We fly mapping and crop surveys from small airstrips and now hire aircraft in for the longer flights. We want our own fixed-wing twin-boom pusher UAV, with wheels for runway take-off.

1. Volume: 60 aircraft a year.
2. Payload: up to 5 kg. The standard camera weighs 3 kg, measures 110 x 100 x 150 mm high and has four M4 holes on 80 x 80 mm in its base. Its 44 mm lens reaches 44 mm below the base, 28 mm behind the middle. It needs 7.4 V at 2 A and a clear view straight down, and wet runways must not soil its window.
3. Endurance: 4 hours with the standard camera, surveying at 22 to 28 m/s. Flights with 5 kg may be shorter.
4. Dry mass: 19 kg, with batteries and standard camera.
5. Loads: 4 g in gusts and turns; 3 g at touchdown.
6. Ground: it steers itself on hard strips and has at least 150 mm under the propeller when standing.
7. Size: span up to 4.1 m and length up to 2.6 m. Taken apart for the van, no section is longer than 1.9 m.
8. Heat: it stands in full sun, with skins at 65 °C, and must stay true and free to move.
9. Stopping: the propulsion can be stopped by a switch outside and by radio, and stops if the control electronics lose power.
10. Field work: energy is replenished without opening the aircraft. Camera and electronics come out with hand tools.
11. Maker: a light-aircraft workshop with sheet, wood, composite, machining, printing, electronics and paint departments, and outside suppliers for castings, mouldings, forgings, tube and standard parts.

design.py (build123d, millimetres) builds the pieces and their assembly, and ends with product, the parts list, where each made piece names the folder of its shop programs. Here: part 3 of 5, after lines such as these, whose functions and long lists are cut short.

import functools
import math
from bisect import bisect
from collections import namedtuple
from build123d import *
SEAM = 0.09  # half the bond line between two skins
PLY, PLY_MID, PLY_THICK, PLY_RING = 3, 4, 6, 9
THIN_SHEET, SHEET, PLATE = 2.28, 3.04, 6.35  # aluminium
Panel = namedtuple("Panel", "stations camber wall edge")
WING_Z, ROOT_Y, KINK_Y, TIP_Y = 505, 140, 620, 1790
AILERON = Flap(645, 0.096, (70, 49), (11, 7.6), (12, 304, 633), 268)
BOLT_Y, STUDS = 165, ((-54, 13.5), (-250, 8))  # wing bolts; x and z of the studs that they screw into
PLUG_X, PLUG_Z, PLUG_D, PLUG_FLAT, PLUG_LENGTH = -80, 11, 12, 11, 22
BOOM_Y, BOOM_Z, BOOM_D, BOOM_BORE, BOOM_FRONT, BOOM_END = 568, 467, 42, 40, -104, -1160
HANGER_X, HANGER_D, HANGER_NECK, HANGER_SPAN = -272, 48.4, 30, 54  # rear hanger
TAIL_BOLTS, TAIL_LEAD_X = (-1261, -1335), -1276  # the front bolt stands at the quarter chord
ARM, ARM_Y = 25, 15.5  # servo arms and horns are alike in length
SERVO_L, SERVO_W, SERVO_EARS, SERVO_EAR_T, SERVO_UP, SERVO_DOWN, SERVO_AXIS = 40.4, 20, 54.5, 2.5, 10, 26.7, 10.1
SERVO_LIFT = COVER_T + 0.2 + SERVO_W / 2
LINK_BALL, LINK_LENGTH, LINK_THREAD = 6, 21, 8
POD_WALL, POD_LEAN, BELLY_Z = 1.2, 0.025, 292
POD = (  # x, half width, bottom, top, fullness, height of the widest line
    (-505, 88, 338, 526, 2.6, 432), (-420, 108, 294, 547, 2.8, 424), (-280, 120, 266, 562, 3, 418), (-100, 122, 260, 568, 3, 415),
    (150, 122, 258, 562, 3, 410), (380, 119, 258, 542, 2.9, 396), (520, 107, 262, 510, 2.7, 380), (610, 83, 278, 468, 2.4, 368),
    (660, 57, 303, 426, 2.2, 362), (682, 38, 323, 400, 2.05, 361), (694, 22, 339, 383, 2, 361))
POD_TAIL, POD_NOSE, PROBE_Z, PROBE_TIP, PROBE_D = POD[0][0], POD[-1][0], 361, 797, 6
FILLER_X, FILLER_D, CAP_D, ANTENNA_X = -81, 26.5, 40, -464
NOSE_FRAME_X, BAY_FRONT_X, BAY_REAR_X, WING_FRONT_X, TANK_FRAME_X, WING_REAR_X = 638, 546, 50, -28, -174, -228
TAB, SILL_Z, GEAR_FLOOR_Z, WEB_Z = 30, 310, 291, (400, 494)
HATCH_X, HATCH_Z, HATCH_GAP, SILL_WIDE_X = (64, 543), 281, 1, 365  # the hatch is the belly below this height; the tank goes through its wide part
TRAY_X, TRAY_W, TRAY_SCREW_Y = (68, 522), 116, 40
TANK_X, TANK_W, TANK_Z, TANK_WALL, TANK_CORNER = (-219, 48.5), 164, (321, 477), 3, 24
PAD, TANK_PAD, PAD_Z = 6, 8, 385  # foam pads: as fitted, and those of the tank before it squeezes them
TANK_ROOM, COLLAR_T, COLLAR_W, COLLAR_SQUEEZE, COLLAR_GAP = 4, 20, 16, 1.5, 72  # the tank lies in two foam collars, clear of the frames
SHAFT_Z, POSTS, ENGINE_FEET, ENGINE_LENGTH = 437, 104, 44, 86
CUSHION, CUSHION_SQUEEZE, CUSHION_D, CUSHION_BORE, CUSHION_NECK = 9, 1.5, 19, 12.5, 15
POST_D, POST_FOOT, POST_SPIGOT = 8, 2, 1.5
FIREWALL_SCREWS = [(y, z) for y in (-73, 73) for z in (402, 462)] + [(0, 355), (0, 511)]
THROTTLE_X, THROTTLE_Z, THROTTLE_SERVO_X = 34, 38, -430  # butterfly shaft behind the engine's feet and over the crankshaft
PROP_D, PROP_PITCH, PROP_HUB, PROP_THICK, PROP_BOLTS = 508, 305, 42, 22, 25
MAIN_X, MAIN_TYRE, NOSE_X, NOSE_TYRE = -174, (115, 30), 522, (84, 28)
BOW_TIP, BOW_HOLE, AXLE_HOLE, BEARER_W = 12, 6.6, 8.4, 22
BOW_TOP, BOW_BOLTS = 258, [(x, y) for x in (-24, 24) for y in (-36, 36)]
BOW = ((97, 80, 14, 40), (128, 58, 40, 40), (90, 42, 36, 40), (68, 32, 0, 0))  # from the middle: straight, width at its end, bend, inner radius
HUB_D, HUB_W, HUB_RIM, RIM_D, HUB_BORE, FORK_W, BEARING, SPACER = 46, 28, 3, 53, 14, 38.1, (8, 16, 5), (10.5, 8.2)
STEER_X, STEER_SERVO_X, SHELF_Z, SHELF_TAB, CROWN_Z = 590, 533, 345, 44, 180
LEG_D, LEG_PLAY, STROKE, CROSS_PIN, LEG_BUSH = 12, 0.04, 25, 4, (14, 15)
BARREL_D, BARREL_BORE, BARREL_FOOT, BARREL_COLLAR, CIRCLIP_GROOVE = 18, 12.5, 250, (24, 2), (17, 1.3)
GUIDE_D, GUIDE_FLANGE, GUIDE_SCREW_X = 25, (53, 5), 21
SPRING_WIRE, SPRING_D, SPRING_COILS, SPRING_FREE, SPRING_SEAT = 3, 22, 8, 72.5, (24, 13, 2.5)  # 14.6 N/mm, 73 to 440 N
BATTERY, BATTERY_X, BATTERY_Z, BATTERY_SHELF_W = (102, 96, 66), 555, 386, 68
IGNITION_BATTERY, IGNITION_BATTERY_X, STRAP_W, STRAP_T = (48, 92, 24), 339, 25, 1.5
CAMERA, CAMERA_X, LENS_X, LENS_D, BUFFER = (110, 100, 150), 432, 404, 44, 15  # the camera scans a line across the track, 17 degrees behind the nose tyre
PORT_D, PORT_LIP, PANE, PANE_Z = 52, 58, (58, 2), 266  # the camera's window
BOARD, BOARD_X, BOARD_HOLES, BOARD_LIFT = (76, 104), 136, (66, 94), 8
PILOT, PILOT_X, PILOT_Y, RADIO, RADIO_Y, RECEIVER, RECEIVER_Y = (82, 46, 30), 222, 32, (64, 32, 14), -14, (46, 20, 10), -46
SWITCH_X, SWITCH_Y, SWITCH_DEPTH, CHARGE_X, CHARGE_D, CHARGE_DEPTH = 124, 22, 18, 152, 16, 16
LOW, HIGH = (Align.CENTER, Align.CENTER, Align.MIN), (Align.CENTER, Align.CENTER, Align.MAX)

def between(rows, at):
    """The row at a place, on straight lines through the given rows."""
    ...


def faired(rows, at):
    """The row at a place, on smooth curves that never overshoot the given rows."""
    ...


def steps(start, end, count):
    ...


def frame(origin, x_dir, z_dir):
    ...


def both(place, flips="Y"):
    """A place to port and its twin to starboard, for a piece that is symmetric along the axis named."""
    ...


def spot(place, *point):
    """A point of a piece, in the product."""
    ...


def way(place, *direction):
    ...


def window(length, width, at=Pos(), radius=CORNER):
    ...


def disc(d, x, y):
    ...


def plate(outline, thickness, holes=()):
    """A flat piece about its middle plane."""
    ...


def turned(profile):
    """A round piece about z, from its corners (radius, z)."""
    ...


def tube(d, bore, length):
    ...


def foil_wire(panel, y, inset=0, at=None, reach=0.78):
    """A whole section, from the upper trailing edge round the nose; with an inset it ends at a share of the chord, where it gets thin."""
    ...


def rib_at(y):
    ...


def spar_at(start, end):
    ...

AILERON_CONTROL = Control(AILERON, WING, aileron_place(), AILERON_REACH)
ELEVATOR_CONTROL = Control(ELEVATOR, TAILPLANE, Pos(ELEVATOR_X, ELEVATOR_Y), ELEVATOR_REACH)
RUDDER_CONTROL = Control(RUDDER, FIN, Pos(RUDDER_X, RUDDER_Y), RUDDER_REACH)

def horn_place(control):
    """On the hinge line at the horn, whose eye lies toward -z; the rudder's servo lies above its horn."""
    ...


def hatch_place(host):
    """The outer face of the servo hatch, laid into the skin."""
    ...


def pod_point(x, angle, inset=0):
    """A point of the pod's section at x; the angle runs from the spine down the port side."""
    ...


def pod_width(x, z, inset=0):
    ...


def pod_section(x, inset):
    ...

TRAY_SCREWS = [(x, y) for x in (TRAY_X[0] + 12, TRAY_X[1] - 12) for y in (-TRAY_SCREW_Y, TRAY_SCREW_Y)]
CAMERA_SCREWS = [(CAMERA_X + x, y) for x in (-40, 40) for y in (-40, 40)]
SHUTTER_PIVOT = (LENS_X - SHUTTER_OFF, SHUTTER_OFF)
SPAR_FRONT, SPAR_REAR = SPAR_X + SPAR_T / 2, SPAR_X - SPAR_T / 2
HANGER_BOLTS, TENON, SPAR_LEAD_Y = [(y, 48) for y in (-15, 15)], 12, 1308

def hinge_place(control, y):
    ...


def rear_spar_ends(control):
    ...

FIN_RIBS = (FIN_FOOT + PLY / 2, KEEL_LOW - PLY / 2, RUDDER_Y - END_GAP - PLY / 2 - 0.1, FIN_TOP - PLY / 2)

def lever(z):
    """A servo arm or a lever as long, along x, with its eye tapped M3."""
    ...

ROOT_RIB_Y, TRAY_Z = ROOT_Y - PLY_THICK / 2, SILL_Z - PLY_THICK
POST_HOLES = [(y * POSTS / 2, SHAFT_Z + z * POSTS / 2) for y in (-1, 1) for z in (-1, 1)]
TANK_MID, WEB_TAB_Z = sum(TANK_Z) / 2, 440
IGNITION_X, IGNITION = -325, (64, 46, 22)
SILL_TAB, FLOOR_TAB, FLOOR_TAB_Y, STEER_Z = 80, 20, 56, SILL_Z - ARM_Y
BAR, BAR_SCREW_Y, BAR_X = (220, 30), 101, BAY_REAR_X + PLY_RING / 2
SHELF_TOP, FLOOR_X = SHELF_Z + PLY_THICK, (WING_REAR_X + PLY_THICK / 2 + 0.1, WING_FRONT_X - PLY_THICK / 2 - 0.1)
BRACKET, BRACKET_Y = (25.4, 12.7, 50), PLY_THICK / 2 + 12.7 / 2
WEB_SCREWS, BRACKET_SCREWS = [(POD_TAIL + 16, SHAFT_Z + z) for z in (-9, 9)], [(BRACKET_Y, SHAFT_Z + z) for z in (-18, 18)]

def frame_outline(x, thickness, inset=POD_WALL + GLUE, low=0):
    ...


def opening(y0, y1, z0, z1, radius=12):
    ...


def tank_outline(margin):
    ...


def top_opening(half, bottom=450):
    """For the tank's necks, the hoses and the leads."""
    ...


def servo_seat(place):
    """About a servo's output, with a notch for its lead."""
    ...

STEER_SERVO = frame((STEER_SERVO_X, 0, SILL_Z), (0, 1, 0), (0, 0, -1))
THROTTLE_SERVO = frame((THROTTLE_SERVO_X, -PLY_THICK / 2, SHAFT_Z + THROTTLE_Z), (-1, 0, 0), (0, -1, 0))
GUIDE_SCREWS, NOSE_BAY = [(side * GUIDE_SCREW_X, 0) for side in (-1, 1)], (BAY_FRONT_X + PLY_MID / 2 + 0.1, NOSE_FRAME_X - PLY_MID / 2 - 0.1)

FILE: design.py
def make_engine_web():
    """Carries the throttle servo and the ignition, and comes out with the firewall; its nose rests in the rear wing frame."""
    front, tip = WING_REAR_X - PLY_THICK / 2 - 1, WING_REAR_X + PLY_THICK
    with BuildSketch() as sketch:
        add(opening(POD_TAIL + 1, front, *WEB_Z, 4))
        with Locations((0, WEB_TAB_Z)):
            Polygon((front, -TAB / 2), (tip - 4, -TAB / 2), (tip, 3 - TAB / 2), (tip, TAB / 2 - 3), (tip - 4, TAB / 2), (front, TAB / 2), align=None)
    holes = [*servo_seat(Pos(THROTTLE_SERVO_X, SHAFT_Z + THROTTLE_Z) * Rot(0, 0, 180)), *(disc(2, IGNITION_X + v * (IGNITION[0] / 2 + 5), WEB_TAB_Z) for v in (-1, 1)),
             *(disc(4.5, *at) for at in WEB_SCREWS), opening(-468, -380, 414, 450), opening(-272, -244, 414, 480)]
    return plate(sketch.sketch, PLY_THICK, holes)


def make_web_bracket():
    """Joins the engine web to the firewall; four holes M4."""
    with BuildPart() as part:
        with Locations((POD_TAIL + BRACKET[0] / 2, BRACKET_Y, SHAFT_Z)):
            Box(*BRACKET)
        with Locations(*(Pos(x, BRACKET_Y, z) * Rot(90, 0, 0) for x, z in WEB_SCREWS)):
            Hole(2, BRACKET[1])
        with Locations(*(Pos(POD_TAIL, y, z) * Rot(0, 90, 0) for y, z in BRACKET_SCREWS)):
            Hole(2, 10)
    return part.part


def make_nose_cap():
    r, bore = POD[-1][1], PROBE_D / 2 + 0.05
    with BuildPart() as part:
        with BuildSketch(Plane.XZ):
            with BuildLine():
                Polyline((bore + 1, 8), (bore, 8), (bore, -4), (r - 3.3, -4), (r - 2.8, -3.5), (r - 2.8, 0), (r, 0), (r, 0.4))
                RadiusArc((r, 0.4), (bore + 1, 8), -38)
            make_face()
        revolve(axis=Axis.Z)
    return part.part


def make_pitot_probe():
    r, length = PROBE_D / 2, PROBE_TIP - NOSE_FRAME_X + 6
    return turned([(1, 0), (r, 0), (r, length - 5), (1.6, length), (1, length)])


def make_satellite_antenna():
    with BuildPart() as part:
        Cylinder(CAP_D / 2, 13, align=LOW)
        fillet(part.edges().sort_by(Axis.Z)[-1], 9)
        Cylinder(6, 9, align=HIGH)
    return part.part


# ---------------------------------------------------------------- fuel

NECK_TOP, FILLER_TOP, NECK_THREAD, NECK_PITCH, NECK_DEPTH, CAP_HALF, CAP_RELIEF = 495, 570.5, 22, 1.5, 13, 11, 3
SEAL_T, SEAL_FITTED, SEAL_RECESS, FILLER_BORE, GROMMET_LIP, CLUNK = 2.5, 2, 30, 20.5, 2, 14
BUNG_X, BUNG_D, BUNG_HEAD, BUNG_BORE, NIPPLE_Y, NIPPLE_IN, NIPPLE_OUT = 2, 34, 8, 17, 5.2, 18, 13
TANK_HOLE, BOSS_D, BOSS_FLANGE, BOSS_PILOT, BOSS_TOP = 28, 36, (42, 3), 11, NECK_TOP - TANK_Z[1]
FILLER_FLATS, FILLER_SLOT, FILLER_SEAT, FILLER_SPIGOT, FILLER_FLOOR, FILLER_NECK = 22, 8, 22, 8, 11, 16.5
RING, RING_GROOVE, RING_Z = (18.5, 2), (18.8, 2.5), -4.25  # O-ring: bore and cord; its groove: root and width
HOLLOW_THREAD, HOLLOW_LENGTH, HOLLOW_RUN, HOLLOW_HEAD, HOLLOW_BORE, HOLLOW_KEY = 16, 31, 14, (20, 5), 12, 10  # the filler tube's screw
NECKS, FILLER_FOOT, BOSS_FLOOR = (FILLER_X, BUNG_X), NECK_TOP - FILLER_SLOT, BOSS_TOP - FILLER_SLOT - FILLER_SPIGOT - 1


@functools.cache
def tank_body(inset):
    with BuildPart() as part:
        with Locations((sum(TANK_X) / 2, 0, TANK_MID)):
            Box(TANK_X[1] - TANK_X[0] - 2 * inset, TANK_W - 2 * inset, TANK_Z[1] - TANK_Z[0] - 2 * inset)
        fillet(part.edges(), TANK_CORNER - inset)
    return part.part


def make_fuel_tank():  # 6 litres about the centre of gravity, with no hole under the fuel
    with BuildPart() as part:
        add(tank_body(0))
        add(tank_body(TANK_WALL), mode=Mode.SUBTRACT)
        with Locations(*((x, 0, TANK_Z[1]) for x in NECKS)):
            Hole(TANK_HOLE / 2, 2 * TANK_WALL)
    return part.part


def tank_boss(*bore):
    """Its flange is spin-welded to the tank's outside, on z = 0, so that threads and seats are cut in solid stock; bore: its corners from the top."""
    pilot, flange, r = TANK_HOLE / 2 - 0.1, BOSS_FLANGE[0] / 2, BOSS_D / 2
    return turned([(pilot - 1, -BOSS_PILOT), (pilot, 1 - BOSS_PILOT), (pilot, 0), (flange, 0), (flange, BOSS_FLANGE[1]), (r, BOSS_FLANGE[1]), (r, BOSS_TOP), *bore, (bore[-1][0], -BOSS_PILOT)])


def filler_boss_blank():
    seat, mouth = FILLER_SEAT / 2, BOSS_TOP - FILLER_SLOT
    return tank_boss((seat + 0.5, BOSS_TOP), (seat + 0.5, mouth), (seat, mouth - 1.5), (seat, BOSS_FLOOR), (HOLLOW_THREAD / 2, BOSS_FLOOR))  # M16 x 1.5


def make_filler_boss():
    """Its slot takes the filler tube's flats."""
    with BuildPart() as part:
        add(filler_boss_blank())
        with Locations((0, 0, BOSS_TOP)):
            Box(BOSS_FLANGE[0], FILLER_FLATS + 0.2, FILLER_SLOT, align=HIGH, mode=Mode.SUBTRACT)
    return part.part


def make_bung_boss():
    """The bung's head lands on its rim, when the ring in the recess is squeezed by a fifth."""
    seat, bore = BOSS_TOP - SEAL_FITTED, NECK_THREAD / 2
    return tank_boss((SEAL_RECESS / 2, BOSS_TOP), (SEAL_RECESS / 2, seat), (bore, seat), (bore, seat - NECK_DEPTH), (FILLER_BORE / 2, seat - NECK_DEPTH))  # M22 x 1.5


def make_tank_collar():
    """Bonded to the face of a frame and drawn free; the tank's necks slide through its gap."""
    return plate(tank_outline(COLLAR_W), COLLAR_T, [tank_outline(-COLLAR_SQUEEZE), top_opening(COLLAR_GAP / 2)])


def make_tank_pad():
    return plate(window(60, 60, radius=6), TANK_PAD)


def neck_spigot(bore):
    """The corners of the cap's and the bung's thread, below a shoulder on z = 0."""
    thread = NECK_THREAD / 2
    return [(bore / 2, -CAP_HALF), (thread - 1, -CAP_HALF), (thread, 1 - CAP_HALF), (thread, -CAP_RELIEF), (thread - 1.2, -CAP_RELIEF), (thread - 1.2, 0)]


def make_filler_cap():
    r = CAP_D / 2
    with BuildPart() as part:
        with BuildSketch(Plane.XZ):
            with BuildLine():
                Polyline((r - 7, CAP_HALF), (0, CAP_HALF), *neck_spigot(0), (r, 0), (r, CAP_HALF - 7))
                RadiusArc((r, CAP_HALF - 7), (r - 7, CAP_HALF), -7)
            make_face()
        revolve(axis=Axis.Z)
    return part.part


def filler_blank():
    r, top, bore, neck, spigot = FILLER_D / 2, FILLER_TOP - FILLER_FOOT, FILLER_BORE / 2, FILLER_NECK / 2, FILLER_SEAT / 2 - 0.05
    low, high = (RING_Z + side * RING_GROOVE[1] / 2 for side in (-1, 1))
    return turned([(neck, -FILLER_SPIGOT), (spigot - 0.5, -FILLER_SPIGOT), (spigot, 0.5 - FILLER_SPIGOT), (spigot, low), (RING_GROOVE[0] / 2, low), (RING_GROOVE[0] / 2, high), (spigot, high),
                   (spigot, 0), (r, 0), (r, top), (bore, top), (bore, FILLER_FLOOR), (neck, FILLER_FLOOR)])


def make_filler_tube():
    """Plugged into the tank through the spine, so that the tank can come out; its flats take the cap's torque, and its O-ring seals with no clamping."""
    with BuildPart() as part:
        add(filler_blank())
        with Locations((0, 0, FILLER_TOP - FILLER_FOOT)):
            Hole(NECK_THREAD / 2, NECK_DEPTH)  # M22 x 1.5
        with Locations(*((0, side * (FILLER_FLATS / 2 + 3), 0) for side in (-1, 1))):
            Box(FILLER_D, 6, FILLER_SLOT + 1, align=LOW, mode=Mode.SUBTRACT)
    return part.part


def filler_screw_blank():
    r, head, high, bore, key = HOLLOW_THREAD / 2, HOLLOW_HEAD[0] / 2, HOLLOW_HEAD[1], HOLLOW_BORE / 2, HOLLOW_KEY / 2
    return turned([(bore, -HOLLOW_LENGTH), (r - 1, -HOLLOW_LENGTH), (r, 1 - HOLLOW_LENGTH), (r, 0), (head, 0), (head, high), (key, high), (key, -high),
                   (bore, -high - (bore - key) * math.tan(math.radians(31)))])


def make_filler_screw():
    """Hollow, for the fuel; a long hexagon key reaches it down the filler tube, which it holds in the tank."""
    with BuildPart() as part:
        add(filler_screw_blank())
        with BuildSketch():
            RegularPolygon(HOLLOW_KEY / 2, 6, major_radius=False)
        extrude(amount=HOLLOW_HEAD[1] + 1, both=True, mode=Mode.SUBTRACT)
    return part.part


def make_filler_ring():
    with BuildPart() as part:
        Torus(sum(RING) / 2, RING[1] / 2)
    return part.part


def make_tank_bung():
    """Carries the feed and the vent; the pick-up hose is pushed on before it is screwed in."""
    r = BUNG_D / 2
    with BuildPart() as part:
        add(turned([(0, 0), (BUNG_BORE / 2, 0), *neck_spigot(BUNG_BORE), (r, 0), (r, BUNG_HEAD - 1), (r - 1, BUNG_HEAD), (0, BUNG_HEAD)]))
        with GridLocations(0, 2 * NIPPLE_Y, 1, 2):
            Cylinder(3, BUNG_HEAD, align=LOW, mode=Mode.SUBTRACT)  # M6
    return part.part


def make_filler_seal():
    return tube(28, 21, SEAL_T)


def make_filler_collar():
    """Bonded to the spine and stretched round the neck: it keeps spilt fuel out of the pod."""
    return tube(38, 25, 2)


def make_fuel_nipple():
    """Screwed into the bung with sealant; it has a barb for a hose at each end."""
    with BuildPart() as part:
        add(turned([(1.25, -NIPPLE_IN), (1.9, -NIPPLE_IN), (2.4, 4 - NIPPLE_IN), (2.1, 4 - NIPPLE_IN), (2.1, -8), (3, -7), (3, 0), (2.2, 0), (2.2, 9), (2.7, 9), (1.9, NIPPLE_OUT), (1.25, NIPPLE_OUT)]))
        add(nut(4.4, 8, 3))
    return part.part


def make_fuel_clunk():
    """A weighted filter on the pick-up hose, which follows the fuel."""
    r = CLUNK / 2
    return turned([(0, -r), (r - 2, -r), (r, 2 - r), (r, r - 2), (r - 2, r), (0, r)])

def grommet(hole, bore, panel):
    """Slit, so that it goes round its lead afterwards; its cone is pushed through the panel, whose outer face lies on z = 0."""
    r, end = hole / 2, -panel - GROMMET_LIP
    with BuildPart() as part:
        add(turned([(bore / 2, GROMMET_LIP), (r + 1.2, GROMMET_LIP), (r + 2, GROMMET_LIP - 0.8), (r + 2, 0), (r, 0), (r, -panel), (r + 0.8, -panel), (r - 0.4, end), (bore / 2, end)]))
        Box(hole, 0.2, 4 * panel, align=(Align.MIN, Align.CENTER, Align.CENTER), mode=Mode.SUBTRACT)
    return part.part


# ---------------------------------------------------------------- engine; it points toward -x from the face of its feet

FIREWALL_X = POD_TAIL - SHEET
ENGINE_X = FIREWALL_X - POST_FOOT - CUSHION - SHEET
FOOT_HOLES = [(y * ENGINE_FEET / 2, z * ENGINE_FEET / 2) for y in (-1, 1) for z in (-1, 1)]
THROTTLE_Y = -PLY_THICK / 2 - ARM_Y
CYLINDERS = ((1, -43), (-1, -31))  # side, x
POST_LENGTH = POST_FOOT + 2 * CUSHION + SHEET - POST_SPIGOT
MOUNT_LENGTH = POST_LENGTH + POST_SPIGOT + POST_FOOT
HUB_BOLTS = [(PROP_BOLTS / 2 * math.cos(a), PROP_BOLTS / 2 * math.sin(a)) for a in steps(math.pi / 4, 7 * math.pi / 4, 3)]
HOSE_HOLE, SPARK_HOLES, SENSOR_HOLE = (21, SHAFT_Z + 46), ((44, SHAFT_Z), (-44, SHAFT_Z)), (26, 384)
LEAD_HOLES, GROMMET_HOLE, SPARK_HOLE = (HOSE_HOLE, SENSOR_HOLE), 12, 24  # the spark plugs' caps pass the large holes
AFT = Rot(0, -90, 0)  # turns z toward -x


def make_firewall():
    holes = [*(disc(4.5, *at) for at in FIREWALL_SCREWS + BRACKET_SCREWS), *(disc(5.5, *at) for at in POST_HOLES), *(disc(GROMMET_HOLE, *at) for at in LEAD_HOLES),
             *(disc(SPARK_HOLE, *at) for at in SPARK_HOLES), window(9, 17, Pos(THROTTLE_Y - 4.5, SHAFT_Z + THROTTLE_Z + ARM - 1.5), 3)]
    return plate(frame_outline(POD_TAIL, 0, 0), SHEET, holes)


def make_engine_plate():
    with BuildSketch() as sketch:
        Circle(40)
        for turn in (45, -45):
            SlotCenterToCenter(POSTS * math.sqrt(2), 24, rotation=turn)
    holes = [disc(36, 0, 0), *(disc(5.5, *at) for at in FOOT_HOLES), *(disc(CUSHION_NECK, y, z - SHAFT_Z) for y, z in POST_HOLES)]
    return plate(sketch.sketch, SHEET, holes)


def cushion_seat(bore):
    """The corners of a flange on z = 0, with a spigot that centres a cushion's end."""
    flange, spigot, top = CUSHION_D / 2, CUSHION_BORE / 2 - 0.05, POST_FOOT + POST_SPIGOT
    return [(bore / 2, 0), (flange - 0.5, 0), (flange, 0.5), (flange, POST_FOOT), (spigot, POST_FOOT), (spigot, top - 0.5), (spigot - 0.5, top)]


def make_engine_post():
    """The cushions' necks meet its stem after 2.25 of sway."""
    r = POST_D / 2
    return turned([*cushion_seat(5), (r, POST_FOOT + POST_SPIGOT), (r, POST_LENGTH - 0.3), (r - 0.3, POST_LENGTH), (2.5, POST_LENGTH)])  # M5 through


def make_cushion_cap():
    """Screwed hard against the post's end, which sets the cushions' squeeze."""
    return turned([*cushion_seat(5.2), (2.6, POST_FOOT + POST_SPIGOT)])


def make_engine_cushion():
    """Drawn free; its neck stands in the engine plate."""
    r, bore, neck = CUSHION_D / 2, CUSHION_BORE / 2, CUSHION_NECK / 2
    return turned([(bore, -CUSHION_SQUEEZE), (r, -CUSHION_SQUEEZE), (r, CUSHION), (neck, CUSHION), (neck, CUSHION + 1.4), (bore, CUSHION + 1.4)])


def make_engine_case():
    with BuildPart() as part:
        add(AFT * turned([(0, 0), (27, 0), (27, 56), (20, 62), (16, ENGINE_LENGTH - 14), (0, ENGINE_LENGTH - 14)]))
        with Locations(*(Pos(0, y, z) * AFT for y, z in FOOT_HOLES)):
            Cylinder(6.5, 14, align=LOW)
        with BuildSketch(*(Plane.XY.rotated((turn, 0, 0)) for turn in (45, 135))):
            Polygon((-50, -28), (-50, 28), (-57, 28), (15 - ENGINE_LENGTH, 17), (15 - ENGINE_LENGTH, -17), (-57, -28), align=None)  # ribs of the front bearing
        extrude(amount=1.5, both=True)
        for side, x in CYLINDERS:
            out = Rot(-90 * side, 0, 0)
            with BuildSketch(Plane(Pos(x, side * 22, 0) * out)):
                RectangleRounded(44, 44, 5)  # the cylinder's foot and its four screws
            extrude(amount=5)
            with Locations(Pos(x, side * 27, 0) * out), GridLocations(34, 34, 2, 2):
                Cylinder(3.5, 4, align=LOW)
            with Locations(Pos(x, 0, 0) * out):
                Cylinder(19, 86, align=LOW)
                with Locations(*((0, 0, 38 + 6 * k) for k in range(8))):
                    Cylinder(27, 2, align=LOW)  # cooling fins
            with Locations(*((x, side * 86, z) for z in (-16, -10, 10, 16))):
                Box(40, 12, 2)
            with Locations(Pos(x, side * 84, 0) * out):
                Cylinder(7.5, 24, align=LOW)  # spark plug in its screened cap
            with Locations(Pos(x, side * 101, 0) * Rot(0, 90, 0)):
                Cylinder(4.5, 20, align=LOW)
            with Locations((x, side * 70, -26)):
                Box(24, 18, 18)
            add(Pos(-42, side * 78, -47) * AFT * turned([(0, -25), (13, -25), (16, -22), (16, 22), (13, 25), (0, 25)]))  # silencer and tail pipe
            with Locations((-42, side * 78, -52)):
                Cylinder(7, 66, align=HIGH)
            with Locations((-42, side * 78, -66)):
                Cylinder(5.8, 56, align=HIGH, mode=Mode.SUBTRACT)
        with Locations((-THROTTLE_X, 0, 22)):
            Box(30, 28, 30, align=LOW)  # carburettor with its intake and fuel nipple
            Cylinder(11, 42, align=LOW)
        with Locations((-THROTTLE_X, 0, 46)):
            Cylinder(8.5, 20, align=LOW, mode=Mode.SUBTRACT)
        with Locations(Pos(-THROTTLE_X, 12, 46) * Rot(-90, 0, 0)):
            Cylinder(3.5, 12, align=LOW)
        with Locations(Pos(-THROTTLE_X, HOSE_HOLE[0], 46) * Rot(0, 90, 0)):
            Cylinder(2.2, 12, align=LOW)
        with Locations((20 - ENGINE_LENGTH, 0, -19)):
            Box(10, 14, 10)  # Hall sensor
        with Locations(Pos(-THROTTLE_X, 0, THROTTLE_Z) * Rot(90, 0, 0)):
            Cylinder(2.55, 30, mode=Mode.SUBTRACT)
        with Locations(Pos(-40, 0, 0) * AFT):
            Cylinder(7.55, 40, align=LOW, mode=Mode.SUBTRACT)
        with Locations(*(Pos(0, y, z) * AFT for y, z in FOOT_HOLES)):
            Cylinder(2.5, 12, align=LOW, mode=Mode.SUBTRACT)  # M5 feet
    return part.part


def make_engine_crank():
    hub = ENGINE_LENGTH - 13.8
    with BuildPart() as part:  # along z; hub with a 10 mm pilot and four M5 on 25
        add(turned([(0, 40.1), (7.5, 40.1), (7.5, hub), (18, hub), (18, ENGINE_LENGTH), (5, ENGINE_LENGTH), (5, ENGINE_LENGTH + PROP_THICK + 2), (4, ENGINE_LENGTH + PROP_THICK + 3), (0, ENGINE_LENGTH + PROP_THICK + 3)]))
        with Locations(*((x, y, ENGINE_LENGTH) for x, y in HUB_BOLTS)):
            Hole(2.5, 13)
    return part.part


def make_engine_throttle():
    with BuildPart() as part:
        Cylinder(2.5, 32, align=HIGH)
        add(lever(0))
    return part.part


def blade_wire(radius, chord, thick):
    """The blade that points along +y rises as it turns; its flat face looks aft, along +z."""
    section = Panel(((0, 0.42 * chord, chord, thick), (1, 0.42 * chord, chord, thick)), 0.4 * thick / chord, 0, 0.3)
    twist = min(math.degrees(math.atan(PROP_PITCH / (2 * math.pi * radius))), 38)
    return foil_wire(section, 0, 0, Pos(0, radius, PROP_THICK / 2) * Rot(0, twist, 0) * Rot(180, 0, 0))


def make_propeller():
    rows = ((12, 24, 15), (40, 31, 12), (75, 38, 8.5), (115, 40, 6.5), (160, 35, 5), (205, 26, 3.6), (238, 17, 2.4), (PROP_D / 2, 10, 1.4))  # radius, chord, thickness
    blade = Solid.make_loft([blade_wire(r, *faired(rows, r)) for r in steps(rows[0][0], rows[-1][0], 12)])
    with BuildPart() as part:
        Cylinder(PROP_HUB / 2, PROP_THICK, align=LOW)
        with PolarLocations(0, 2):
            add(blade)
        Cylinder(PROP_D, PROP_THICK, align=LOW, mode=Mode.INTERSECT)
        Hole(5.05)
        with Locations(*HUB_BOLTS):
            Hole(2.65)
    return part.part


def make_propeller_plate():
    return plate(disc(38, 0, 0), SHEET, [disc(10.3, 0, 0), *(disc(5.3, *at) for at in HUB_BOLTS)])


def make_ignition_unit():
    with BuildPart() as part:
        Box(*IGNITION, align=LOW)
        fillet(part.edges().filter_by(Axis.Z), 4)
        Box(IGNITION[0] + 20, 14, SERVO_EAR_T, align=LOW)
        with GridLocations(IGNITION[0] + 10, 0, 2, 1):
            Hole(1.6)
    return part.part


# ---------------------------------------------------------------- landing gear

MAIN_Z, NOSE_Z = MAIN_TYRE[0] / 2, NOSE_TYRE[0] / 2
AXLE_SPACER, FORK_CROWN, CROWN_T, FORK_SCREWS = (FORK_W - HUB_W) / 2, (570, 630), 14.3, (577, 620)
LEG_FOOT, CROWN_MID, CROWN_PIN = CROWN_Z - CROWN_T, CROWN_Z - CROWN_T / 2, 5
GUIDE_FOOT, GUIDE_TOP, BARREL_TOP = SILL_Z - GUIDE_FLANGE[1], SHELF_TOP, SHELF_TOP + 3.2
COLLAR_Z, STEER_ARM_Z, CIRCLIP_Z = GUIDE_FOOT - 0.1 - BARREL_COLLAR[1], STEER_Z - SHEET / 2, GUIDE_TOP + 0.1
PIN_Z, SPRING_LENGTH = (COLLAR_Z + STEER_ARM_Z) / 2, BARREL_FOOT - SPRING_SEAT[2] - CROWN_Z
BUSH_Z = (BARREL_FOOT + 0.5, BARREL_TOP - 0.5 - LEG_BUSH[1])


def bow_legs():
    """Where each straight of the bow starts on its inner face, with y along it and z out through the sheet."""
    place, places = Pos(0, 0, BOW_TOP - PLATE), []
    for length, _, angle, radius in BOW:
        places.append(place)
        place = place * Pos(0, length, -radius) * Rot(-angle, 0, 0) * Pos(0, 0, radius)
    return places


BOW_Y, AXLE_DOWN = bow_legs()[-1].position.Y, bow_legs()[-1].position.Z - MAIN_Z


def make_gear_bow():
    widths = [BOW[0][1], *(row[1] for row in BOW)]
    with BuildPart() as part:
        for place, start, (length, end, angle, radius) in zip(bow_legs(), widths, BOW):
            with BuildSketch(place) as sketch:
                Polygon((-start / 2, 0), (start / 2, 0), (end / 2, length), (-end / 2, length), align=None)
                if not angle:
                    fillet(sketch.vertices().group_by(Axis.Y)[-1], BOW_TIP)
                    with Locations((0, AXLE_DOWN)):
                        Circle(AXLE_HOLE / 2, mode=Mode.SUBTRACT)
            extrude(amount=PLATE)
            if angle:
                section = place * Pos(0, length, PLATE / 2) * Rot(90, 0, 0) * Face.make_rect(end, PLATE)
                revolve(section, Axis((place * Pos(0, length, -radius)).position, (-1, 0, 0)), angle)
        mirror(about=Plane.XZ)
        with Locations(*((x, y, BOW_TOP) for x, y in BOW_BOLTS)):
            Hole(BOW_HOLE / 2, 10)
    return part.part


def make_fork_blade():
    """In the product's x and z."""
    rear, front = FORK_CROWN
    with BuildSketch() as sketch:
        with BuildLine():
            Polyline((rear, LEG_FOOT), (rear, CROWN_Z), (front, CROWN_Z), (front, LEG_FOOT))
            RadiusArc((front, LEG_FOOT), (NOSE_X + 7, NOSE_Z - 9), 420)
            RadiusArc((NOSE_X + 7, NOSE_Z - 9), (NOSE_X - 9, NOSE_Z + 7), 11.5)
            RadiusArc((NOSE_X - 9, NOSE_Z + 7), (rear, LEG_FOOT), -190)
        make_face()
        fillet(sketch.vertices().group_by(Axis.Y)[-1], 1)
    return plate(sketch.sketch, SHEET, [disc(AXLE_HOLE, NOSE_X, NOSE_Z), *(disc(4.5, x, CROWN_MID) for x in FORK_SCREWS)])


def make_fork_crown():
    """Pinned to the leg; the blades shut the pin in."""
    with BuildPart() as part:
        with Locations((sum(FORK_CROWN) / 2, 0, CROWN_MID)):
            Box(FORK_CROWN[1] - FORK_CROWN[0], FORK_W, CROWN_T)
        with Locations((STEER_X, 0, CROWN_Z)):
            Hole(LEG_D / 2, CROWN_T)
        with Locations(Pos(STEER_X, 0, CROWN_MID) * Rot(90, 0, 0)):
            Hole(CROWN_PIN / 2, FORK_W)
        with Locations(*(Pos(x, side * FORK_W / 2, CROWN_MID) * Rot(90, 0, 0) for x in FORK_SCREWS for side in (-1, 1))):
            Hole(2, 10)  # M4
    return part.part


def leg_slot():
    with BuildSketch(Plane.YZ) as sketch:
        with Locations((0, PIN_Z - LEG_FOOT - STROKE / 2)):
            SlotCenterToCenter(STROKE - 0.1, CROSS_PIN + 0.1, rotation=90)
    return sketch.sketch


def leg_blank(d):
    top, end = BARREL_TOP - 0.5 - LEG_FOOT, LEG_D / 2 - 1
    return turned([(0, 0), (end, 0), (d / 2, d / 2 - end), (d / 2, top - d / 2 + end), (end, top), (0, top)])


def make_nose_leg():
    """It slides in the barrel's two dry bushes; the cross pin in its slot, between them, steers it and ends its stroke."""
    with BuildPart() as part:
        add(leg_blank(LEG_D - LEG_PLAY))
        extrude(leg_slot(), amount=LEG_D, both=True, mode=Mode.SUBTRACT)
        with Locations(Pos(0, 0, CROWN_T / 2) * Rot(90, 0, 0)):
            Hole(CROWN_PIN / 2)
    return part.part


def make_steering_barrel():
    """Its collar bears up against the sleeve, and a circlip hangs it there."""
    r, bore, seat, deep, top = BARREL_D / 2 - 0.03, BARREL_BORE / 2, LEG_BUSH[0] / 2, LEG_BUSH[1] + 0.5, BARREL_TOP - BARREL_FOOT
    collar, groove = COLLAR_Z - BARREL_FOOT, CIRCLIP_Z - BARREL_FOOT
    with BuildPart() as part:
        add(turned([(seat + 0.3, 0), (r - 0.4, 0), (r, 0.4), (r, collar), (BARREL_COLLAR[0] / 2, collar), (BARREL_COLLAR[0] / 2, collar + BARREL_COLLAR[1]), (r, collar + BARREL_COLLAR[1]),
                    (r, groove), (CIRCLIP_GROOVE[0] / 2, groove), (CIRCLIP_GROOVE[0] / 2, groove + CIRCLIP_GROOVE[1]), (r, groove + CIRCLIP_GROOVE[1]), (r, top - 0.3), (r - 0.3, top),
                    (seat + 0.3, top), (seat, top - 0.5), (seat, top - deep), (bore, top - deep), (bore, deep), (seat, deep), (seat, 0.5)]))
        with Locations(Pos(0, 0, PIN_Z - BARREL_FOOT) * Rot(0, 90, 0)):
            Hole(CROSS_PIN / 2)
    return part.part


def make_nose_gear_sleeve():
    """Stands in the floor and the shelf; with two screws out, the whole nose gear drops out of the pod."""
    r, bore, rim, flange, top = GUIDE_D / 2, BARREL_D / 2, GUIDE_FLANGE[0] / 2, GUIDE_FLANGE[1], GUIDE_TOP - GUIDE_FOOT
    with BuildPart() as part:
        add(turned([(bore + 0.6, 0), (rim, 0), (rim, flange), (r, flange), (r, top - 1), (r - 1, top), (bore, top), (bore, 0.6)]))
        with Locations(*GUIDE_SCREWS):
            Hole(2.25, flange)
    return part.part


ARM_HUB, STEER_ARM_T = 26, COLLAR_Z - STEER_ARM_Z


def steering_arm_outline():
    with BuildSketch() as sketch:
        Circle(ARM_HUB / 2)
        with Locations((ARM, 0)):
            Circle(4.5)
        Polygon((4.4, -12.2), (ARM + 1.5, -4.2), (ARM + 1.5, 4.2), (4.4, 12.2), align=None)
    return sketch.sketch


def make_steering_arm():
    with BuildPart() as part:
        extrude(steering_arm_outline(), amount=STEER_ARM_T)
        Hole(BARREL_D / 2)
        with Locations((ARM, 0, 0)):
            Hole(1.5)  # M3
        with Locations(Pos(0, 0, PIN_Z - STEER_ARM_Z) * Rot(90, 0, 0)):
            Hole(CROSS_PIN / 2)
    return part.part


def make_nose_spring():
    return tube(SPRING_D, SPRING_D - 2 * SPRING_WIRE, SPRING_LENGTH)


def make_wheel_hub():
    r, half, seat = HUB_D / 2, HUB_W / 2, BEARING[1] / 2 - 0.025
    side = [(HUB_BORE / 2, half - BEARING[2]), (seat, half - BEARING[2]), (seat, half - 0.4), (seat + 0.4, half), (RIM_D / 2, half), (RIM_D / 2, half - HUB_RIM), (r, half - HUB_RIM)]
    return turned(side + [(x, -z) for x, z in side[::-1]])


def tyre(d, width):
    """Stretched over its hub, and bonded to the seat and both rims."""
    r, seat, bore = d / 2, HUB_W / 2 - HUB_RIM, HUB_D / 2 - 0.7
    with BuildPart() as part:
        with BuildSketch(Plane.XZ):
            with BuildLine():
                Polyline((RIM_D / 2 + 0.3, seat), (bore, seat), (bore, -seat), (RIM_D / 2 + 0.3, -seat), (r - width / 2, -width / 2))
                ThreePointArc((r - width / 2, -width / 2), (r, 0), (r - width / 2, width / 2))
                Line((r - width / 2, width / 2), (RIM_D / 2 + 0.3, seat))
            make_face()
        revolve(axis=Axis.Z)
    return part.part


def make_main_tyre():
    return tyre(*MAIN_TYRE)


def make_nose_tyre():
    return tyre(*NOSE_TYRE)


def make_axle_spacer():
    return tube(*SPACER, AXLE_SPACER)


def make_bearing_spacer():
    return tube(*SPACER, HUB_W - 2 * BEARING[2])


# ---------------------------------------------------------------- equipment tray

BOARD_SCREWS = [(BOARD_X + x * BOARD_HOLES[0] / 2, y * BOARD_HOLES[1] / 2) for x in (-1, 1) for y in (-1, 1)]
FORMERS = (92, 293, 494)


def make_equipment_tray():
    holes = [disc(PORT_D, LENS_X, 0), opening(BOARD_X - 24, BOARD_X + 24, -36, 36), *(disc(4.5, *at) for at in TRAY_SCREWS + CAMERA_SCREWS),
             *(disc(3.4, *at) for at in BOARD_SCREWS), *(window(6, STRAP_W + 2, Pos(IGNITION_BATTERY_X + v * (IGNITION_BATTERY[0] / 2 + 3), 0), 0.5) for v in (-1, 1))]
    return plate(opening(*TRAY_X, -TRAY_W / 2, TRAY_W / 2), PLY_THICK, holes)


def hatch_former(x):
    half = pod_width(x, HATCH_Z) - 8
    with BuildSketch() as sketch:
        add(frame_outline(x, PLY_MID))
        add(opening(-half, half, 200, TRAY_Z - 0.1, 1), mode=Mode.INTERSECT)
    return plate(sketch.sketch, PLY_MID, [opening(-42, 42, 274, 294, 9)])


def make_rear_hatch_former():
    return hatch_former(FORMERS[0])


def make_middle_hatch_former():
    return hatch_former(FORMERS[1])


def make_front_hatch_former():
    return hatch_former(FORMERS[2])


def make_power_board():
    with BuildPart() as part:
        with BuildSketch():
            RectangleRounded(*BOARD, 3)
            with GridLocations(*BOARD_HOLES, 2, 2):
                Circle(1.6, mode=Mode.SUBTRACT)
        extrude(amount=1.6)
    return part.part


def casing(size, radius=3):
    with BuildPart() as part:
        Box(*size, align=LOW)
        fillet(part.edges().filter_by(Axis.Z), radius)
    return part.part


def make_autopilot_pad():
    return plate(window(*PILOT[:2], radius=4), PAD)


def make_data_radio():
    with BuildPart() as part:
        add(casing(RADIO))
        with Locations((RADIO[0] / 2 - 8, -6, 0)):
            Cylinder(4.5, 100, align=LOW)  # aerial, inside the plastic skin
        fillet(part.edges().sort_by(Axis.Z)[-1], 3)
    return part.part


def make_survey_camera():
    with BuildPart() as part:
        add(casing(CAMERA, 8))
        with Locations((LENS_X - CAMERA_X, 0)):
            Cylinder(LENS_D / 2, 44, align=HIGH)
        with Locations(*((x - CAMERA_X, y) for x, y in CAMERA_SCREWS)):
            Cylinder(2, 12, align=LOW, mode=Mode.SUBTRACT)  # M4
    return part.part


def make_buffer_stud():
    return turned([(0, -10), (1.5, -10), (2, -9.5), (2, 0), (BUFFER / 2 - 0.3, 0), (BUFFER / 2 - 0.3, 1.5), (0, 1.5)])


def make_buffer_rubber():
    return turned([(0, 1.5), (BUFFER / 2, 1.5), (BUFFER / 2, BUFFER - 1.5), (3.14, BUFFER - 1.5), (3.14, BUFFER - 5.02), (0, BUFFER - 5.02)])


def make_buffer_nut():
    return turned([(0, BUFFER - 5), (3.12, BUFFER - 5), (3.12, BUFFER - 1.5), (BUFFER / 2 - 0.3, BUFFER - 1.5), (BUFFER / 2 - 0.3, BUFFER), (2, BUFFER), (2, BUFFER - 4), (0, BUFFER - 4)])


def make_flight_battery():
    return casing(BATTERY)


def make_ignition_battery():
    return casing(IGNITION_BATTERY)


def make_autopilot():
    return casing(PILOT)


def make_receiver():
    return casing(RECEIVER, 2)


def strap(size, board):
    """Round a battery and the board that it lies on."""
    with BuildSketch() as inner:
        with Locations((0, (size[2] - board) / 2)):
            Rectangle(size[0], size[2] + board)
    with BuildPart() as part:
        with BuildSketch(Plane.XZ):
            add(inner.sketch)
            offset(amount=STRAP_T)
            add(inner.sketch, mode=Mode.SUBTRACT)
        extrude(amount=STRAP_W / 2, both=True)
    return part.part


def make_flight_battery_strap():
    return strap(BATTERY, PLY_MID)


def make_ignition_battery_strap():
    return strap(IGNITION_BATTERY, PLY_THICK)


def make_toggle_switch():
    with BuildPart() as part:  # the panel's outer face lies on z = 0
        with Locations((0, 0, -POD_WALL - 0.03)):
            Box(13, 8, 12, align=HIGH)
            Box(10, 0.8, SWITCH_DEPTH - POD_WALL, align=HIGH)
        add(turned([(0, -2), (3, -2), (3, 5), (1.3, 5), (1.6, 14), (0, 15)]))
    return part.part


def make_charge_socket():
    """The panel's outer face lies on z = 0."""
    r, back = CHARGE_D / 2, -POD_WALL - 0.25
    return turned([(0, -CHARGE_DEPTH), (6, -CHARGE_DEPTH), (6, back - 3), (r + 2, back - 3), (r + 2, back), (r, back), (r, 10), (5.5, 10), (5.5, 9), (0, 9)])


# ---------------------------------------------------------------- standard parts


@functools.cache
def cap_screw(d, length):
    head = {2: 3.8, 3: 5.5, 4: 7, 5: 8.5, 8: 13}[d] / 2
    with BuildPart() as part:
        add(turned([(0, -length), (0.4 * d, -length), (d / 2, 0.1 * d - length), (d / 2, 0), (head, 0), (head, 0.9 * d), (head - 0.08 * d, d), (0, d)]))
        with BuildSketch(Plane.XY.offset(d)):
            RegularPolygon({2: 1.5, 3: 2.5, 4: 3, 5: 4, 8: 6}[d] / 2, 6, major_radius=False)
        extrude(amount=-0.55 * d, mode=Mode.SUBTRACT)
    return part.part


@functools.cache
def button_screw(d, length):
    head, high = {3: 5.7, 4: 7.6, 6: 10.5}[d] / 2, 0.55 * d
    with BuildPart() as part:
        add(turned([(0, -length), (0.4 * d, -length), (d / 2, 0.1 * d - length), (d / 2, 0), (head, 0), (head, 0.15 * high), (0.91 * head, 0.4 * high), (0.68 * head, 0.76 * high), (0.44 * head, high), (0, high)]))
        with BuildSketch(Plane.XY.offset(high)):
            RegularPolygon({3: 2, 4: 2.5, 6: 4}[d] / 2, 6, major_radius=False)
        extrude(amount=-0.6 * high, mode=Mode.SUBTRACT)
    return part.part


@functools.cache
def tapping_screw(d, length):
    head, high = 0.95 * d, 0.83 * d
    with BuildPart() as part:
        add(turned([(0, -length), (0.1 * d, -length), (d / 2, 0.8 * d - length), (d / 2, 0), (head, 0), (head, 0.58 * high), (0.66 * head, high), (0, high)]))
        with Locations((0, 0, high)):
            for turn in (0, 90):
                Box(d, 0.2 * d, high, rotation=(0, 0, turn), mode=Mode.SUBTRACT)
    return part.part


@functools.cache
def nut(d, flats, high, collar=0):
    with BuildPart() as part:
        with BuildSketch():
            RegularPolygon(flats / 2, 6, major_radius=False)
        extrude(amount=high)
        if collar:
            Cylinder(0.45 * flats, high + collar, align=LOW)
        Hole(d / 2)
    return part.part


def wood_insert(d, outside, flange):
    """Screwed in from the far side of the wood, so that the screw draws its flange home."""
    return turned([(d / 2, 1.2), (flange / 2, 1.2), (flange / 2, 0), (outside / 2, 0), (outside / 2, -8), (d / 2 + 0.5, -8.8), (d / 2, -8.8)])


@functools.cache
def dowel(d, length):
    return turned([(0, 0), (0.4 * d, 0), (d / 2, 0.1 * d), (d / 2, length - 0.1 * d), (0.4 * d, length), (0, length)])


def make_leg_bush():
    r, bore, length = LEG_BUSH[0] / 2, LEG_D / 2, LEG_BUSH[1]
    return turned([(bore + 0.2, 0), (r - 0.2, 0), (r, 0.6), (r, length - 0.6), (r - 0.2, length), (bore + 0.2, length), (bore, length - 0.2), (bore, 0.2)])


def make_circlip():  # DIN 471
    inner = CIRCLIP_GROOVE[0] / 2
    with BuildPart() as part:
        with BuildSketch():
            with Locations((0, 0.5)):
                Circle(inner + 1.9)
            with Locations((0, -inner - 1)):
                Rectangle(11.6, 8)
            Circle(inner + 3.9, mode=Mode.INTERSECT)
            Circle(inner, mode=Mode.SUBTRACT)
            Rectangle(3.6, 20, align=(Align.CENTER, Align.MAX), mode=Mode.SUBTRACT)
            with Locations((-3.8, -9.7), (3.8, -9.7)):
                Circle(1, mode=Mode.SUBTRACT)
        extrude(amount=1.2)
    return part.part


# ---------------------------------------------------------------- places

WING_PLACE, TAIL_PLACE, BOOM_PLACE = Pos(0, 0, WING_Z), Pos(0, 0, BOOM_Z), Pos(0, BOOM_Y, BOOM_Z)
FIN_PLACE = BOOM_PLACE * rib_at(0)
ENGINE_PLACE, TRAY_PLACE = Pos(ENGINE_X, 0, SHAFT_Z), Pos(0, 0, SILL_Z)
FORWARD, OUTWARD, FLIP = Rot(0, 90, 0), Rot(-90, 0, 0), Rot(180, 0, 0)  # turn z toward +x, +y and -z
WASHER = {4: 0.8, 8: 1.6}  # thickness


def twins(places, flips="Y"):
    """Places to port, then their twins to starboard."""
    return [both(place, flips)[side] for side in (0, 1) for place in places]


def bulkhead(x, y=0, z=0):
    return frame((x, y, z), (0, 1, 0), (1, 0, 0))


def wing_ribs(*ys):
    return twins([WING_PLACE * rib_at(y) for y in ys], "Z")


def fin_ribs(k):
    return both(FIN_PLACE * rib_at(FIN_RIBS[k]), "Z")


def belly_place(x, y):
    """On the belly's outer face, with z out of it."""
    level = lambda v: between([(p.Y, p.Z) for p in pod_section(x, 0)[:20]], v)[0]
    return frame((x, y, level(y - SEAM)), (1, 0, 0), (0, level(y + 4) - level(y - 4), -8))


Surface = namedtuple("Surface", "name control host side")
HANDS = ("left", "right")
SURFACES = [Surface(f"{hand} {name}", control, host, side) for name, control, host in
            (("aileron", AILERON_CONTROL, WING_PLACE), ("elevator", ELEVATOR_CONTROL, TAIL_PLACE), ("rudder", RUDDER_CONTROL, FIN_PLACE)) for side, hand in enumerate(HANDS)]
AILERONS, ELEVATORS, RUDDERS = SURFACES[:2], SURFACES[2:4], SURFACES[4:]
HINGES = [(surface, y) for surface in SURFACES for y in surface.control.flap.hinges]
BRIDGES = [(surface, AILERON.hinges[1]) for surface in AILERONS]
PLAIN_HINGES = [hinge for hinge in HINGES if hinge not in BRIDGES]


def on(surface, place, flips="Z"):
    """A place of a control surface's host, on that surface's side of the aircraft."""
    return both(surface.host * place, flips)[surface.side]


def flap_places(surfaces, *places):
    return [on(s, s.control.place * place) for s in surfaces for place in places]


def hinge_places(surfaces, *which):
    return [on(s, hinge_place(s.control, s.control.flap.hinges[k])) for s in surfaces for k in which]


def horn_places(surfaces):
    return [on(s, horn_place(s.control) * rib_at(0)) for s in surfaces]


def horn_rib_places(surfaces):
    return [on(s, horn_place(s.control) * rib_at(v * ((SHEET + PLY) / 2 + 0.1))) for s in surfaces for v in (-1, 1)]


def rear_spar_places(surfaces):
    return [on(s, spar_at(*rear_spar_ends(s.control))) for s in surfaces]


HATCHES = [on(s, hatch_place(s.control.host), "X") for s in SURFACES]

# A servo's arm, its pushrod and the lever that it works form a parallelogram; the lever's eye lies toward -z of its place
Linkage = namedtuple("Linkage", "name case lever swing rod")
STEER_PLACE = Pos(STEER_X, 0, STEER_Z) * OUTWARD
THROTTLE_PLACE = ENGINE_PLACE * Pos(-THROTTLE_X, THROTTLE_Y, THROTTLE_Z) * FLIP
RODS = {"Short pushrod": 42, "Elevator pushrod": 66, "Steering pushrod": 30, "Throttle pushrod": 100}
LINKAGES = [Linkage(s.name, on(s, hatch_place(s.control.host) * Pos(SERVO_AXIS, 0, SERVO_LIFT) * OUTWARD, "Y"), on(s, horn_place(s.control), "Y"),
                    20 if s in AILERONS else 25, "Elevator pushrod" if s in ELEVATORS else "Short pushrod") for s in SURFACES]
LINKAGES += [Linkage("steering", STEER_SERVO, STEER_PLACE, 30, "Steering pushrod"), Linkage("throttle", THROTTLE_SERVO, THROTTLE_PLACE, 37.5, "Throttle pushrod")]
STEERING, THROTTLE = len(SURFACES), len(SURFACES) + 1


def output_place(link):
    return frame(link.case.position, way(link.lever, 0, 0, -1), way(link.case, 0, 0, 1))


def ball_places(link):
    """At the servo's arm and at the lever, with y along their axes and the pushrod toward -z."""
    axis, eye, lift = Vector(way(link.case, 0, 0, 1)), Vector(way(link.lever, 0, 0, -ARM)), (SHEET + LINK_BALL) / 2
    a, b = link.case.position + axis * (ARM_Y + lift) + eye, link.lever.position + axis * lift + eye
    return [frame(end, axis.cross(end - other), end - other) for end, other in ((a, b), (b, a))]


def rod_places(kind):
    ends = [ball_places(link) for link in LINKAGES if link.rod == kind]
    return [a * Pos(0, 0, (RODS[kind] - (a.position - b.position).length) / 2) for a, b in ends]


BALLS = [place for link in LINKAGES for place in ball_places(link)]
IGNITION_PLACE = Pos(IGNITION_X, PLY_THICK / 2, WEB_TAB_Z) * OUTWARD
STUD_PLACES = twins([WING_PLACE * Pos(x, ROOT_Y, z) for x, z in STUDS], "X")
ROOT_PLUGS, BOOM_PLUGS = both(WING_PLACE * Pos(PLUG_X, ROOT_Y, PLUG_Z) * OUTWARD, "X"), both(bulkhead(SPAR_FRONT + 5.5, BOOM_Y, BOOM_Z))
HANGER_SEATS = twins([BOOM_PLACE * Pos(SPAR_REAR - THIN_SHEET, y, z) * AFT for y, z in HANGER_BOLTS])
CLAMPS = [bulkhead(HANGER_X, y, BOOM_Z) for y in (BOOM_Y, -BOOM_Y)]
TAIL_SEATS = twins([BOOM_PLACE * Pos(x, PLY_MID / 2) * OUTWARD for x in TAIL_BOLTS])
BAR_SEATS = [bulkhead(BAR_X + PLY_THICK, side * BAR_SCREW_Y, PAD_Z) for side in (1, -1)]
TRAY_SEATS = [Pos(x, y, TRAY_Z) * FLIP for x, y in TRAY_SCREWS + CAMERA_SCREWS]
WEB_SEATS = [Pos(x, -PLY_THICK / 2, z) * OUTWARD * FLIP for x, z in WEB_SCREWS]
POST_PLACES = [Pos(FIREWALL_X, y, z) * AFT for y, z in POST_HOLES]
PROP_PLACE = ENGINE_PLACE * AFT * Pos(0, 0, ENGINE_LENGTH)
WHEELS = [*both(Pos(MAIN_X, BOW_Y + PLATE + FORK_W / 2, MAIN_Z) * OUTWARD), Pos(NOSE_X, 0, NOSE_Z) * OUTWARD]
AXLE_ENDS = [(FORK_W / 2, FORK_W / 2 + PLATE)] * 2 + [(FORK_W / 2 + SHEET, FORK_W / 2 + SHEET)]  # under the head, under the washer
M8_SEATS = [wheel * FLIP * Pos(0, 0, end) for wheel, (_, end) in zip(WHEELS, AXLE_ENDS)]
BEARING_PLACES = [wheel * turn * Pos(0, 0, HUB_W / 2 - BEARING[2]) for wheel in WHEELS for turn in (Pos(), FLIP)]
PAD_OFF = PAD - TANK_PAD / 2
PADS = [bulkhead(TANK_X[0] - PAD_OFF, 0, PAD_Z), bulkhead(TANK_X[1] + PAD_OFF, 0, PAD_Z)]
COLLARS = [bulkhead(TANK_FRAME_X + (PLY_MID + COLLAR_T) / 2), bulkhead(WING_FRONT_X - (PLY_THICK + COLLAR_T) / 2)]
CLUNK_PLACE = Pos(FILLER_X, 0, TANK_Z[0] + TANK_WALL + 0.19 + CLUNK / 2) * FORWARD
NIPPLES = [Pos(BUNG_X, side * NIPPLE_Y, NECK_TOP + BUNG_HEAD) for side in (1, -1)]  # feed and vent
BUFFERS = [Pos(x, y, SILL_Z + BUFFER) * FLIP for x, y in CAMERA_SCREWS]
SWITCHES, CHARGE_PLACE = both(belly_place(SWITCH_X, SWITCH_Y)), Pos(pod_point(CHARGE_X, math.pi)) * FLIP
M4_INSERTS = [*(bulkhead(POD_TAIL + PLY_RING, y, z) for y, z in FIREWALL_SCREWS), *(Pos(x, y, SILL_Z + PLY_RING) for x, y in TRAY_SCREWS),
              *(place * FLIP * Pos(0, 0, PLY_THICK + PLY_RING) for place in BAR_SEATS), *(Pos(STEER_X + x, y, SILL_Z + PLY_RING) for x, y in GUIDE_SCREWS)]
BOARD_PLACE = TRAY_PLACE * Pos(BOARD_X, 0, BOARD_LIFT)
SHUTTER_SERVO = Pos(*SHUTTER_PIVOT, PANE_Z + PANE[1]) * FLIP


# ---------------------------------------------------------------- words for the product

UP, DOWN, FORE, BACK, PORT, STARBOARD = [0, 0, 1], [0, 0, -1], [1, 0, 0], [-1, 0, 0], [0, 1, 0], [0, -1, 0]
OUT, IN = (PORT, STARBOARD), (STARBOARD, PORT)
WHITE = "#ecece6 paint"


def made(material, finish, *names):
    return {name: {"folder": name.lower().replace(" ", "_"), "material": material, "finish": finish} for name in names}


def bought(what, material, finish, grams, *threads):
    return {"bought": what, "material": material, "finish": finish, "grams": grams, **({"threads": list(threads)} if threads else {})}


def thread(d, pitch, start, end, male=False):
    return {"male": male, "d": d, "pitch": pitch, "from": list(start), "to": list(end)}


def batch(name, k=0, count=1):
    """The names of the k-th set of so many copies."""
    return [f"{name}-{k * count + n + 1}" for n in range(count)]


def one(name, k=0):
    return f"{name}-{k + 1}"


def handed(name, side):
    return f"{HANDS[side].capitalize()} {name}-1"


def joined(how, piece, *others):
    return [[piece, other, how] for other in others]


def put(direction, travel, *copies):
    return {"put": list(copies), "from": direction, "travel": travel}

def first(*copies):
    return {"put": list(copies)}


def aside(name, steps_, direction, travel):
    """What is built on the bench first, and then put in as one."""
    return [{"group": name, "steps": steps_}, put(direction, travel, "@" + name)]


Kit = namedtuple("Kit", "skins ribs blocks horn spar frame tongues pins")


def kit(surface):
    """The copies of a control surface, and those that hold it in its host."""
    side, kind = surface.side, surface.name.split()[1]
    title = kind.capitalize()
    skins, ribs, blocks = {
        "aileron": ([one(f"{half} skin {face}", side) for half in ("Aileron", "Outer aileron") for face in "ab"], [one(f"Aileron {end} rib", side) for end in ("inner", "outer")],
                    [one(f"{end} aileron hinge", side) for end in ("Inner", "Middle", "Outer")]),
        "elevator": (batch("Elevator skin", side, 2), batch("Elevator rib", side, 2), [one(name, side) for name in ("Elevator hinge", "Outer elevator hinge")]),
        "rudder": ([one("Rudder skin a", side), one("Rudder skin b", side)], [one(f"Rudder {end} rib", side) for end in ("foot", "top")],
                   [one(f"{end} rudder hinge", side) for end in ("Lower", "Upper")])}[kind]
    hinges = [k for k, (s, _) in enumerate(HINGES) if s is surface]
    return Kit(skins, ribs + batch(f"{title} horn rib", side, 2), blocks, one(f"{title} horn", side), one(f"{title} spar", side), handed(f"{kind} servo frame", side),
               [one("Hinge tongue", k) for k in hinges], [one("Middle hinge pin", side) if HINGES[k] in BRIDGES else one("Hinge pin", PLAIN_HINGES.index(HINGES[k])) for k in hinges])


def rod_copy(k):
    return one(LINKAGES[k].rod, [link.rod for link in LINKAGES[:k]].count(LINKAGES[k].rod))


def lever_copies(k):
    return [one("Link ball", 2 * k + 1), one("Link screw", 2 * k + 1)]


def servo_copies(k):
    """Case and output."""
    return [f"Steering servo {part}-1" if k == STEERING else one(f"Servo {part}", k - (k > STEERING)) for part in ("case", "output")]


def linkage_bodies(k):
    name = LINKAGES[k].name
    return {f"{name} servo": [servo_copies(k)[1], one("Link ball", 2 * k), one("Link screw", 2 * k)], f"{name} pushrod": [rod_copy(k), *batch("Link socket", k, 2), *batch("Lock nut", k, 2)]}


def linkage_joints(link):
    axis, swing = way(link.case, 0, 0, 1), [-link.swing, link.swing]
    hinge = lambda name, host, place: {"name": name, "type": "hinge", "on": host, "moves": name, "at": spot(place, 0, 0, 0), "axis": axis}
    return [{**hinge(f"{link.name} servo", "airframe", link.case), "range": swing}, hinge(link.name, "airframe", link.lever),
            hinge(f"{link.name} pushrod", f"{link.name} servo", ball_places(link)[0])]


def wheel_copies(k):
    return [one("Wheel hub", k), one("Main tyre", k) if k < 2 else "Nose tyre-1", *batch("Bearing outer ring", k, 2)]


def axle_copies(k):
    return [one("Axle", k), one("Bearing spacer", k), *batch("Bearing inner ring", k, 2), *batch("Axle spacer", k, 2), one("M8 washer", k), one("M8 nut", k)]


def surface_joins(surface):
    parts = kit(surface)
    halves = [(parts.skins, [*parts.ribs, *parts.blocks, parts.horn])]
    if surface in AILERONS:
        halves = [(parts.skins[:2], [parts.ribs[0], *parts.ribs[2:], *parts.blocks[:2], parts.horn]), (parts.skins[2:], [parts.ribs[1], *parts.blocks[1:]])]
    return [*(j for skins, between_ in halves for j in [[*skins, "glue"], *(j for skin in skins for j in joined("glue", skin, *between_))]),
            *joined("glue", parts.horn, *parts.ribs[2:]), *joined("glue", parts.spar, *parts.tongues), *([pin, block, "stake"] for block, pin in zip(parts.blocks, parts.pins))]


OUTER_CORES = [f"{part} core {k}" for part in ("nose", "wing") for k in "abc"]


def wing_cores(side):
    return [one("Inner wing core", side), one("Inner nose core", side), *(handed(name, side) for name in OUTER_CORES)]


def bay_ribs(side):
    return [one(f"Bay {end} rib", side) for end in ("inner", "outer")]


def spar_caps(side):
    return [one(f"{edge} spar cap", side) for edge in ("Upper", "Lower")]


def fin_frames(side):
    return [one(f"Fin {end} rib", side) for end in ("lower", "root", "foot", "top")]
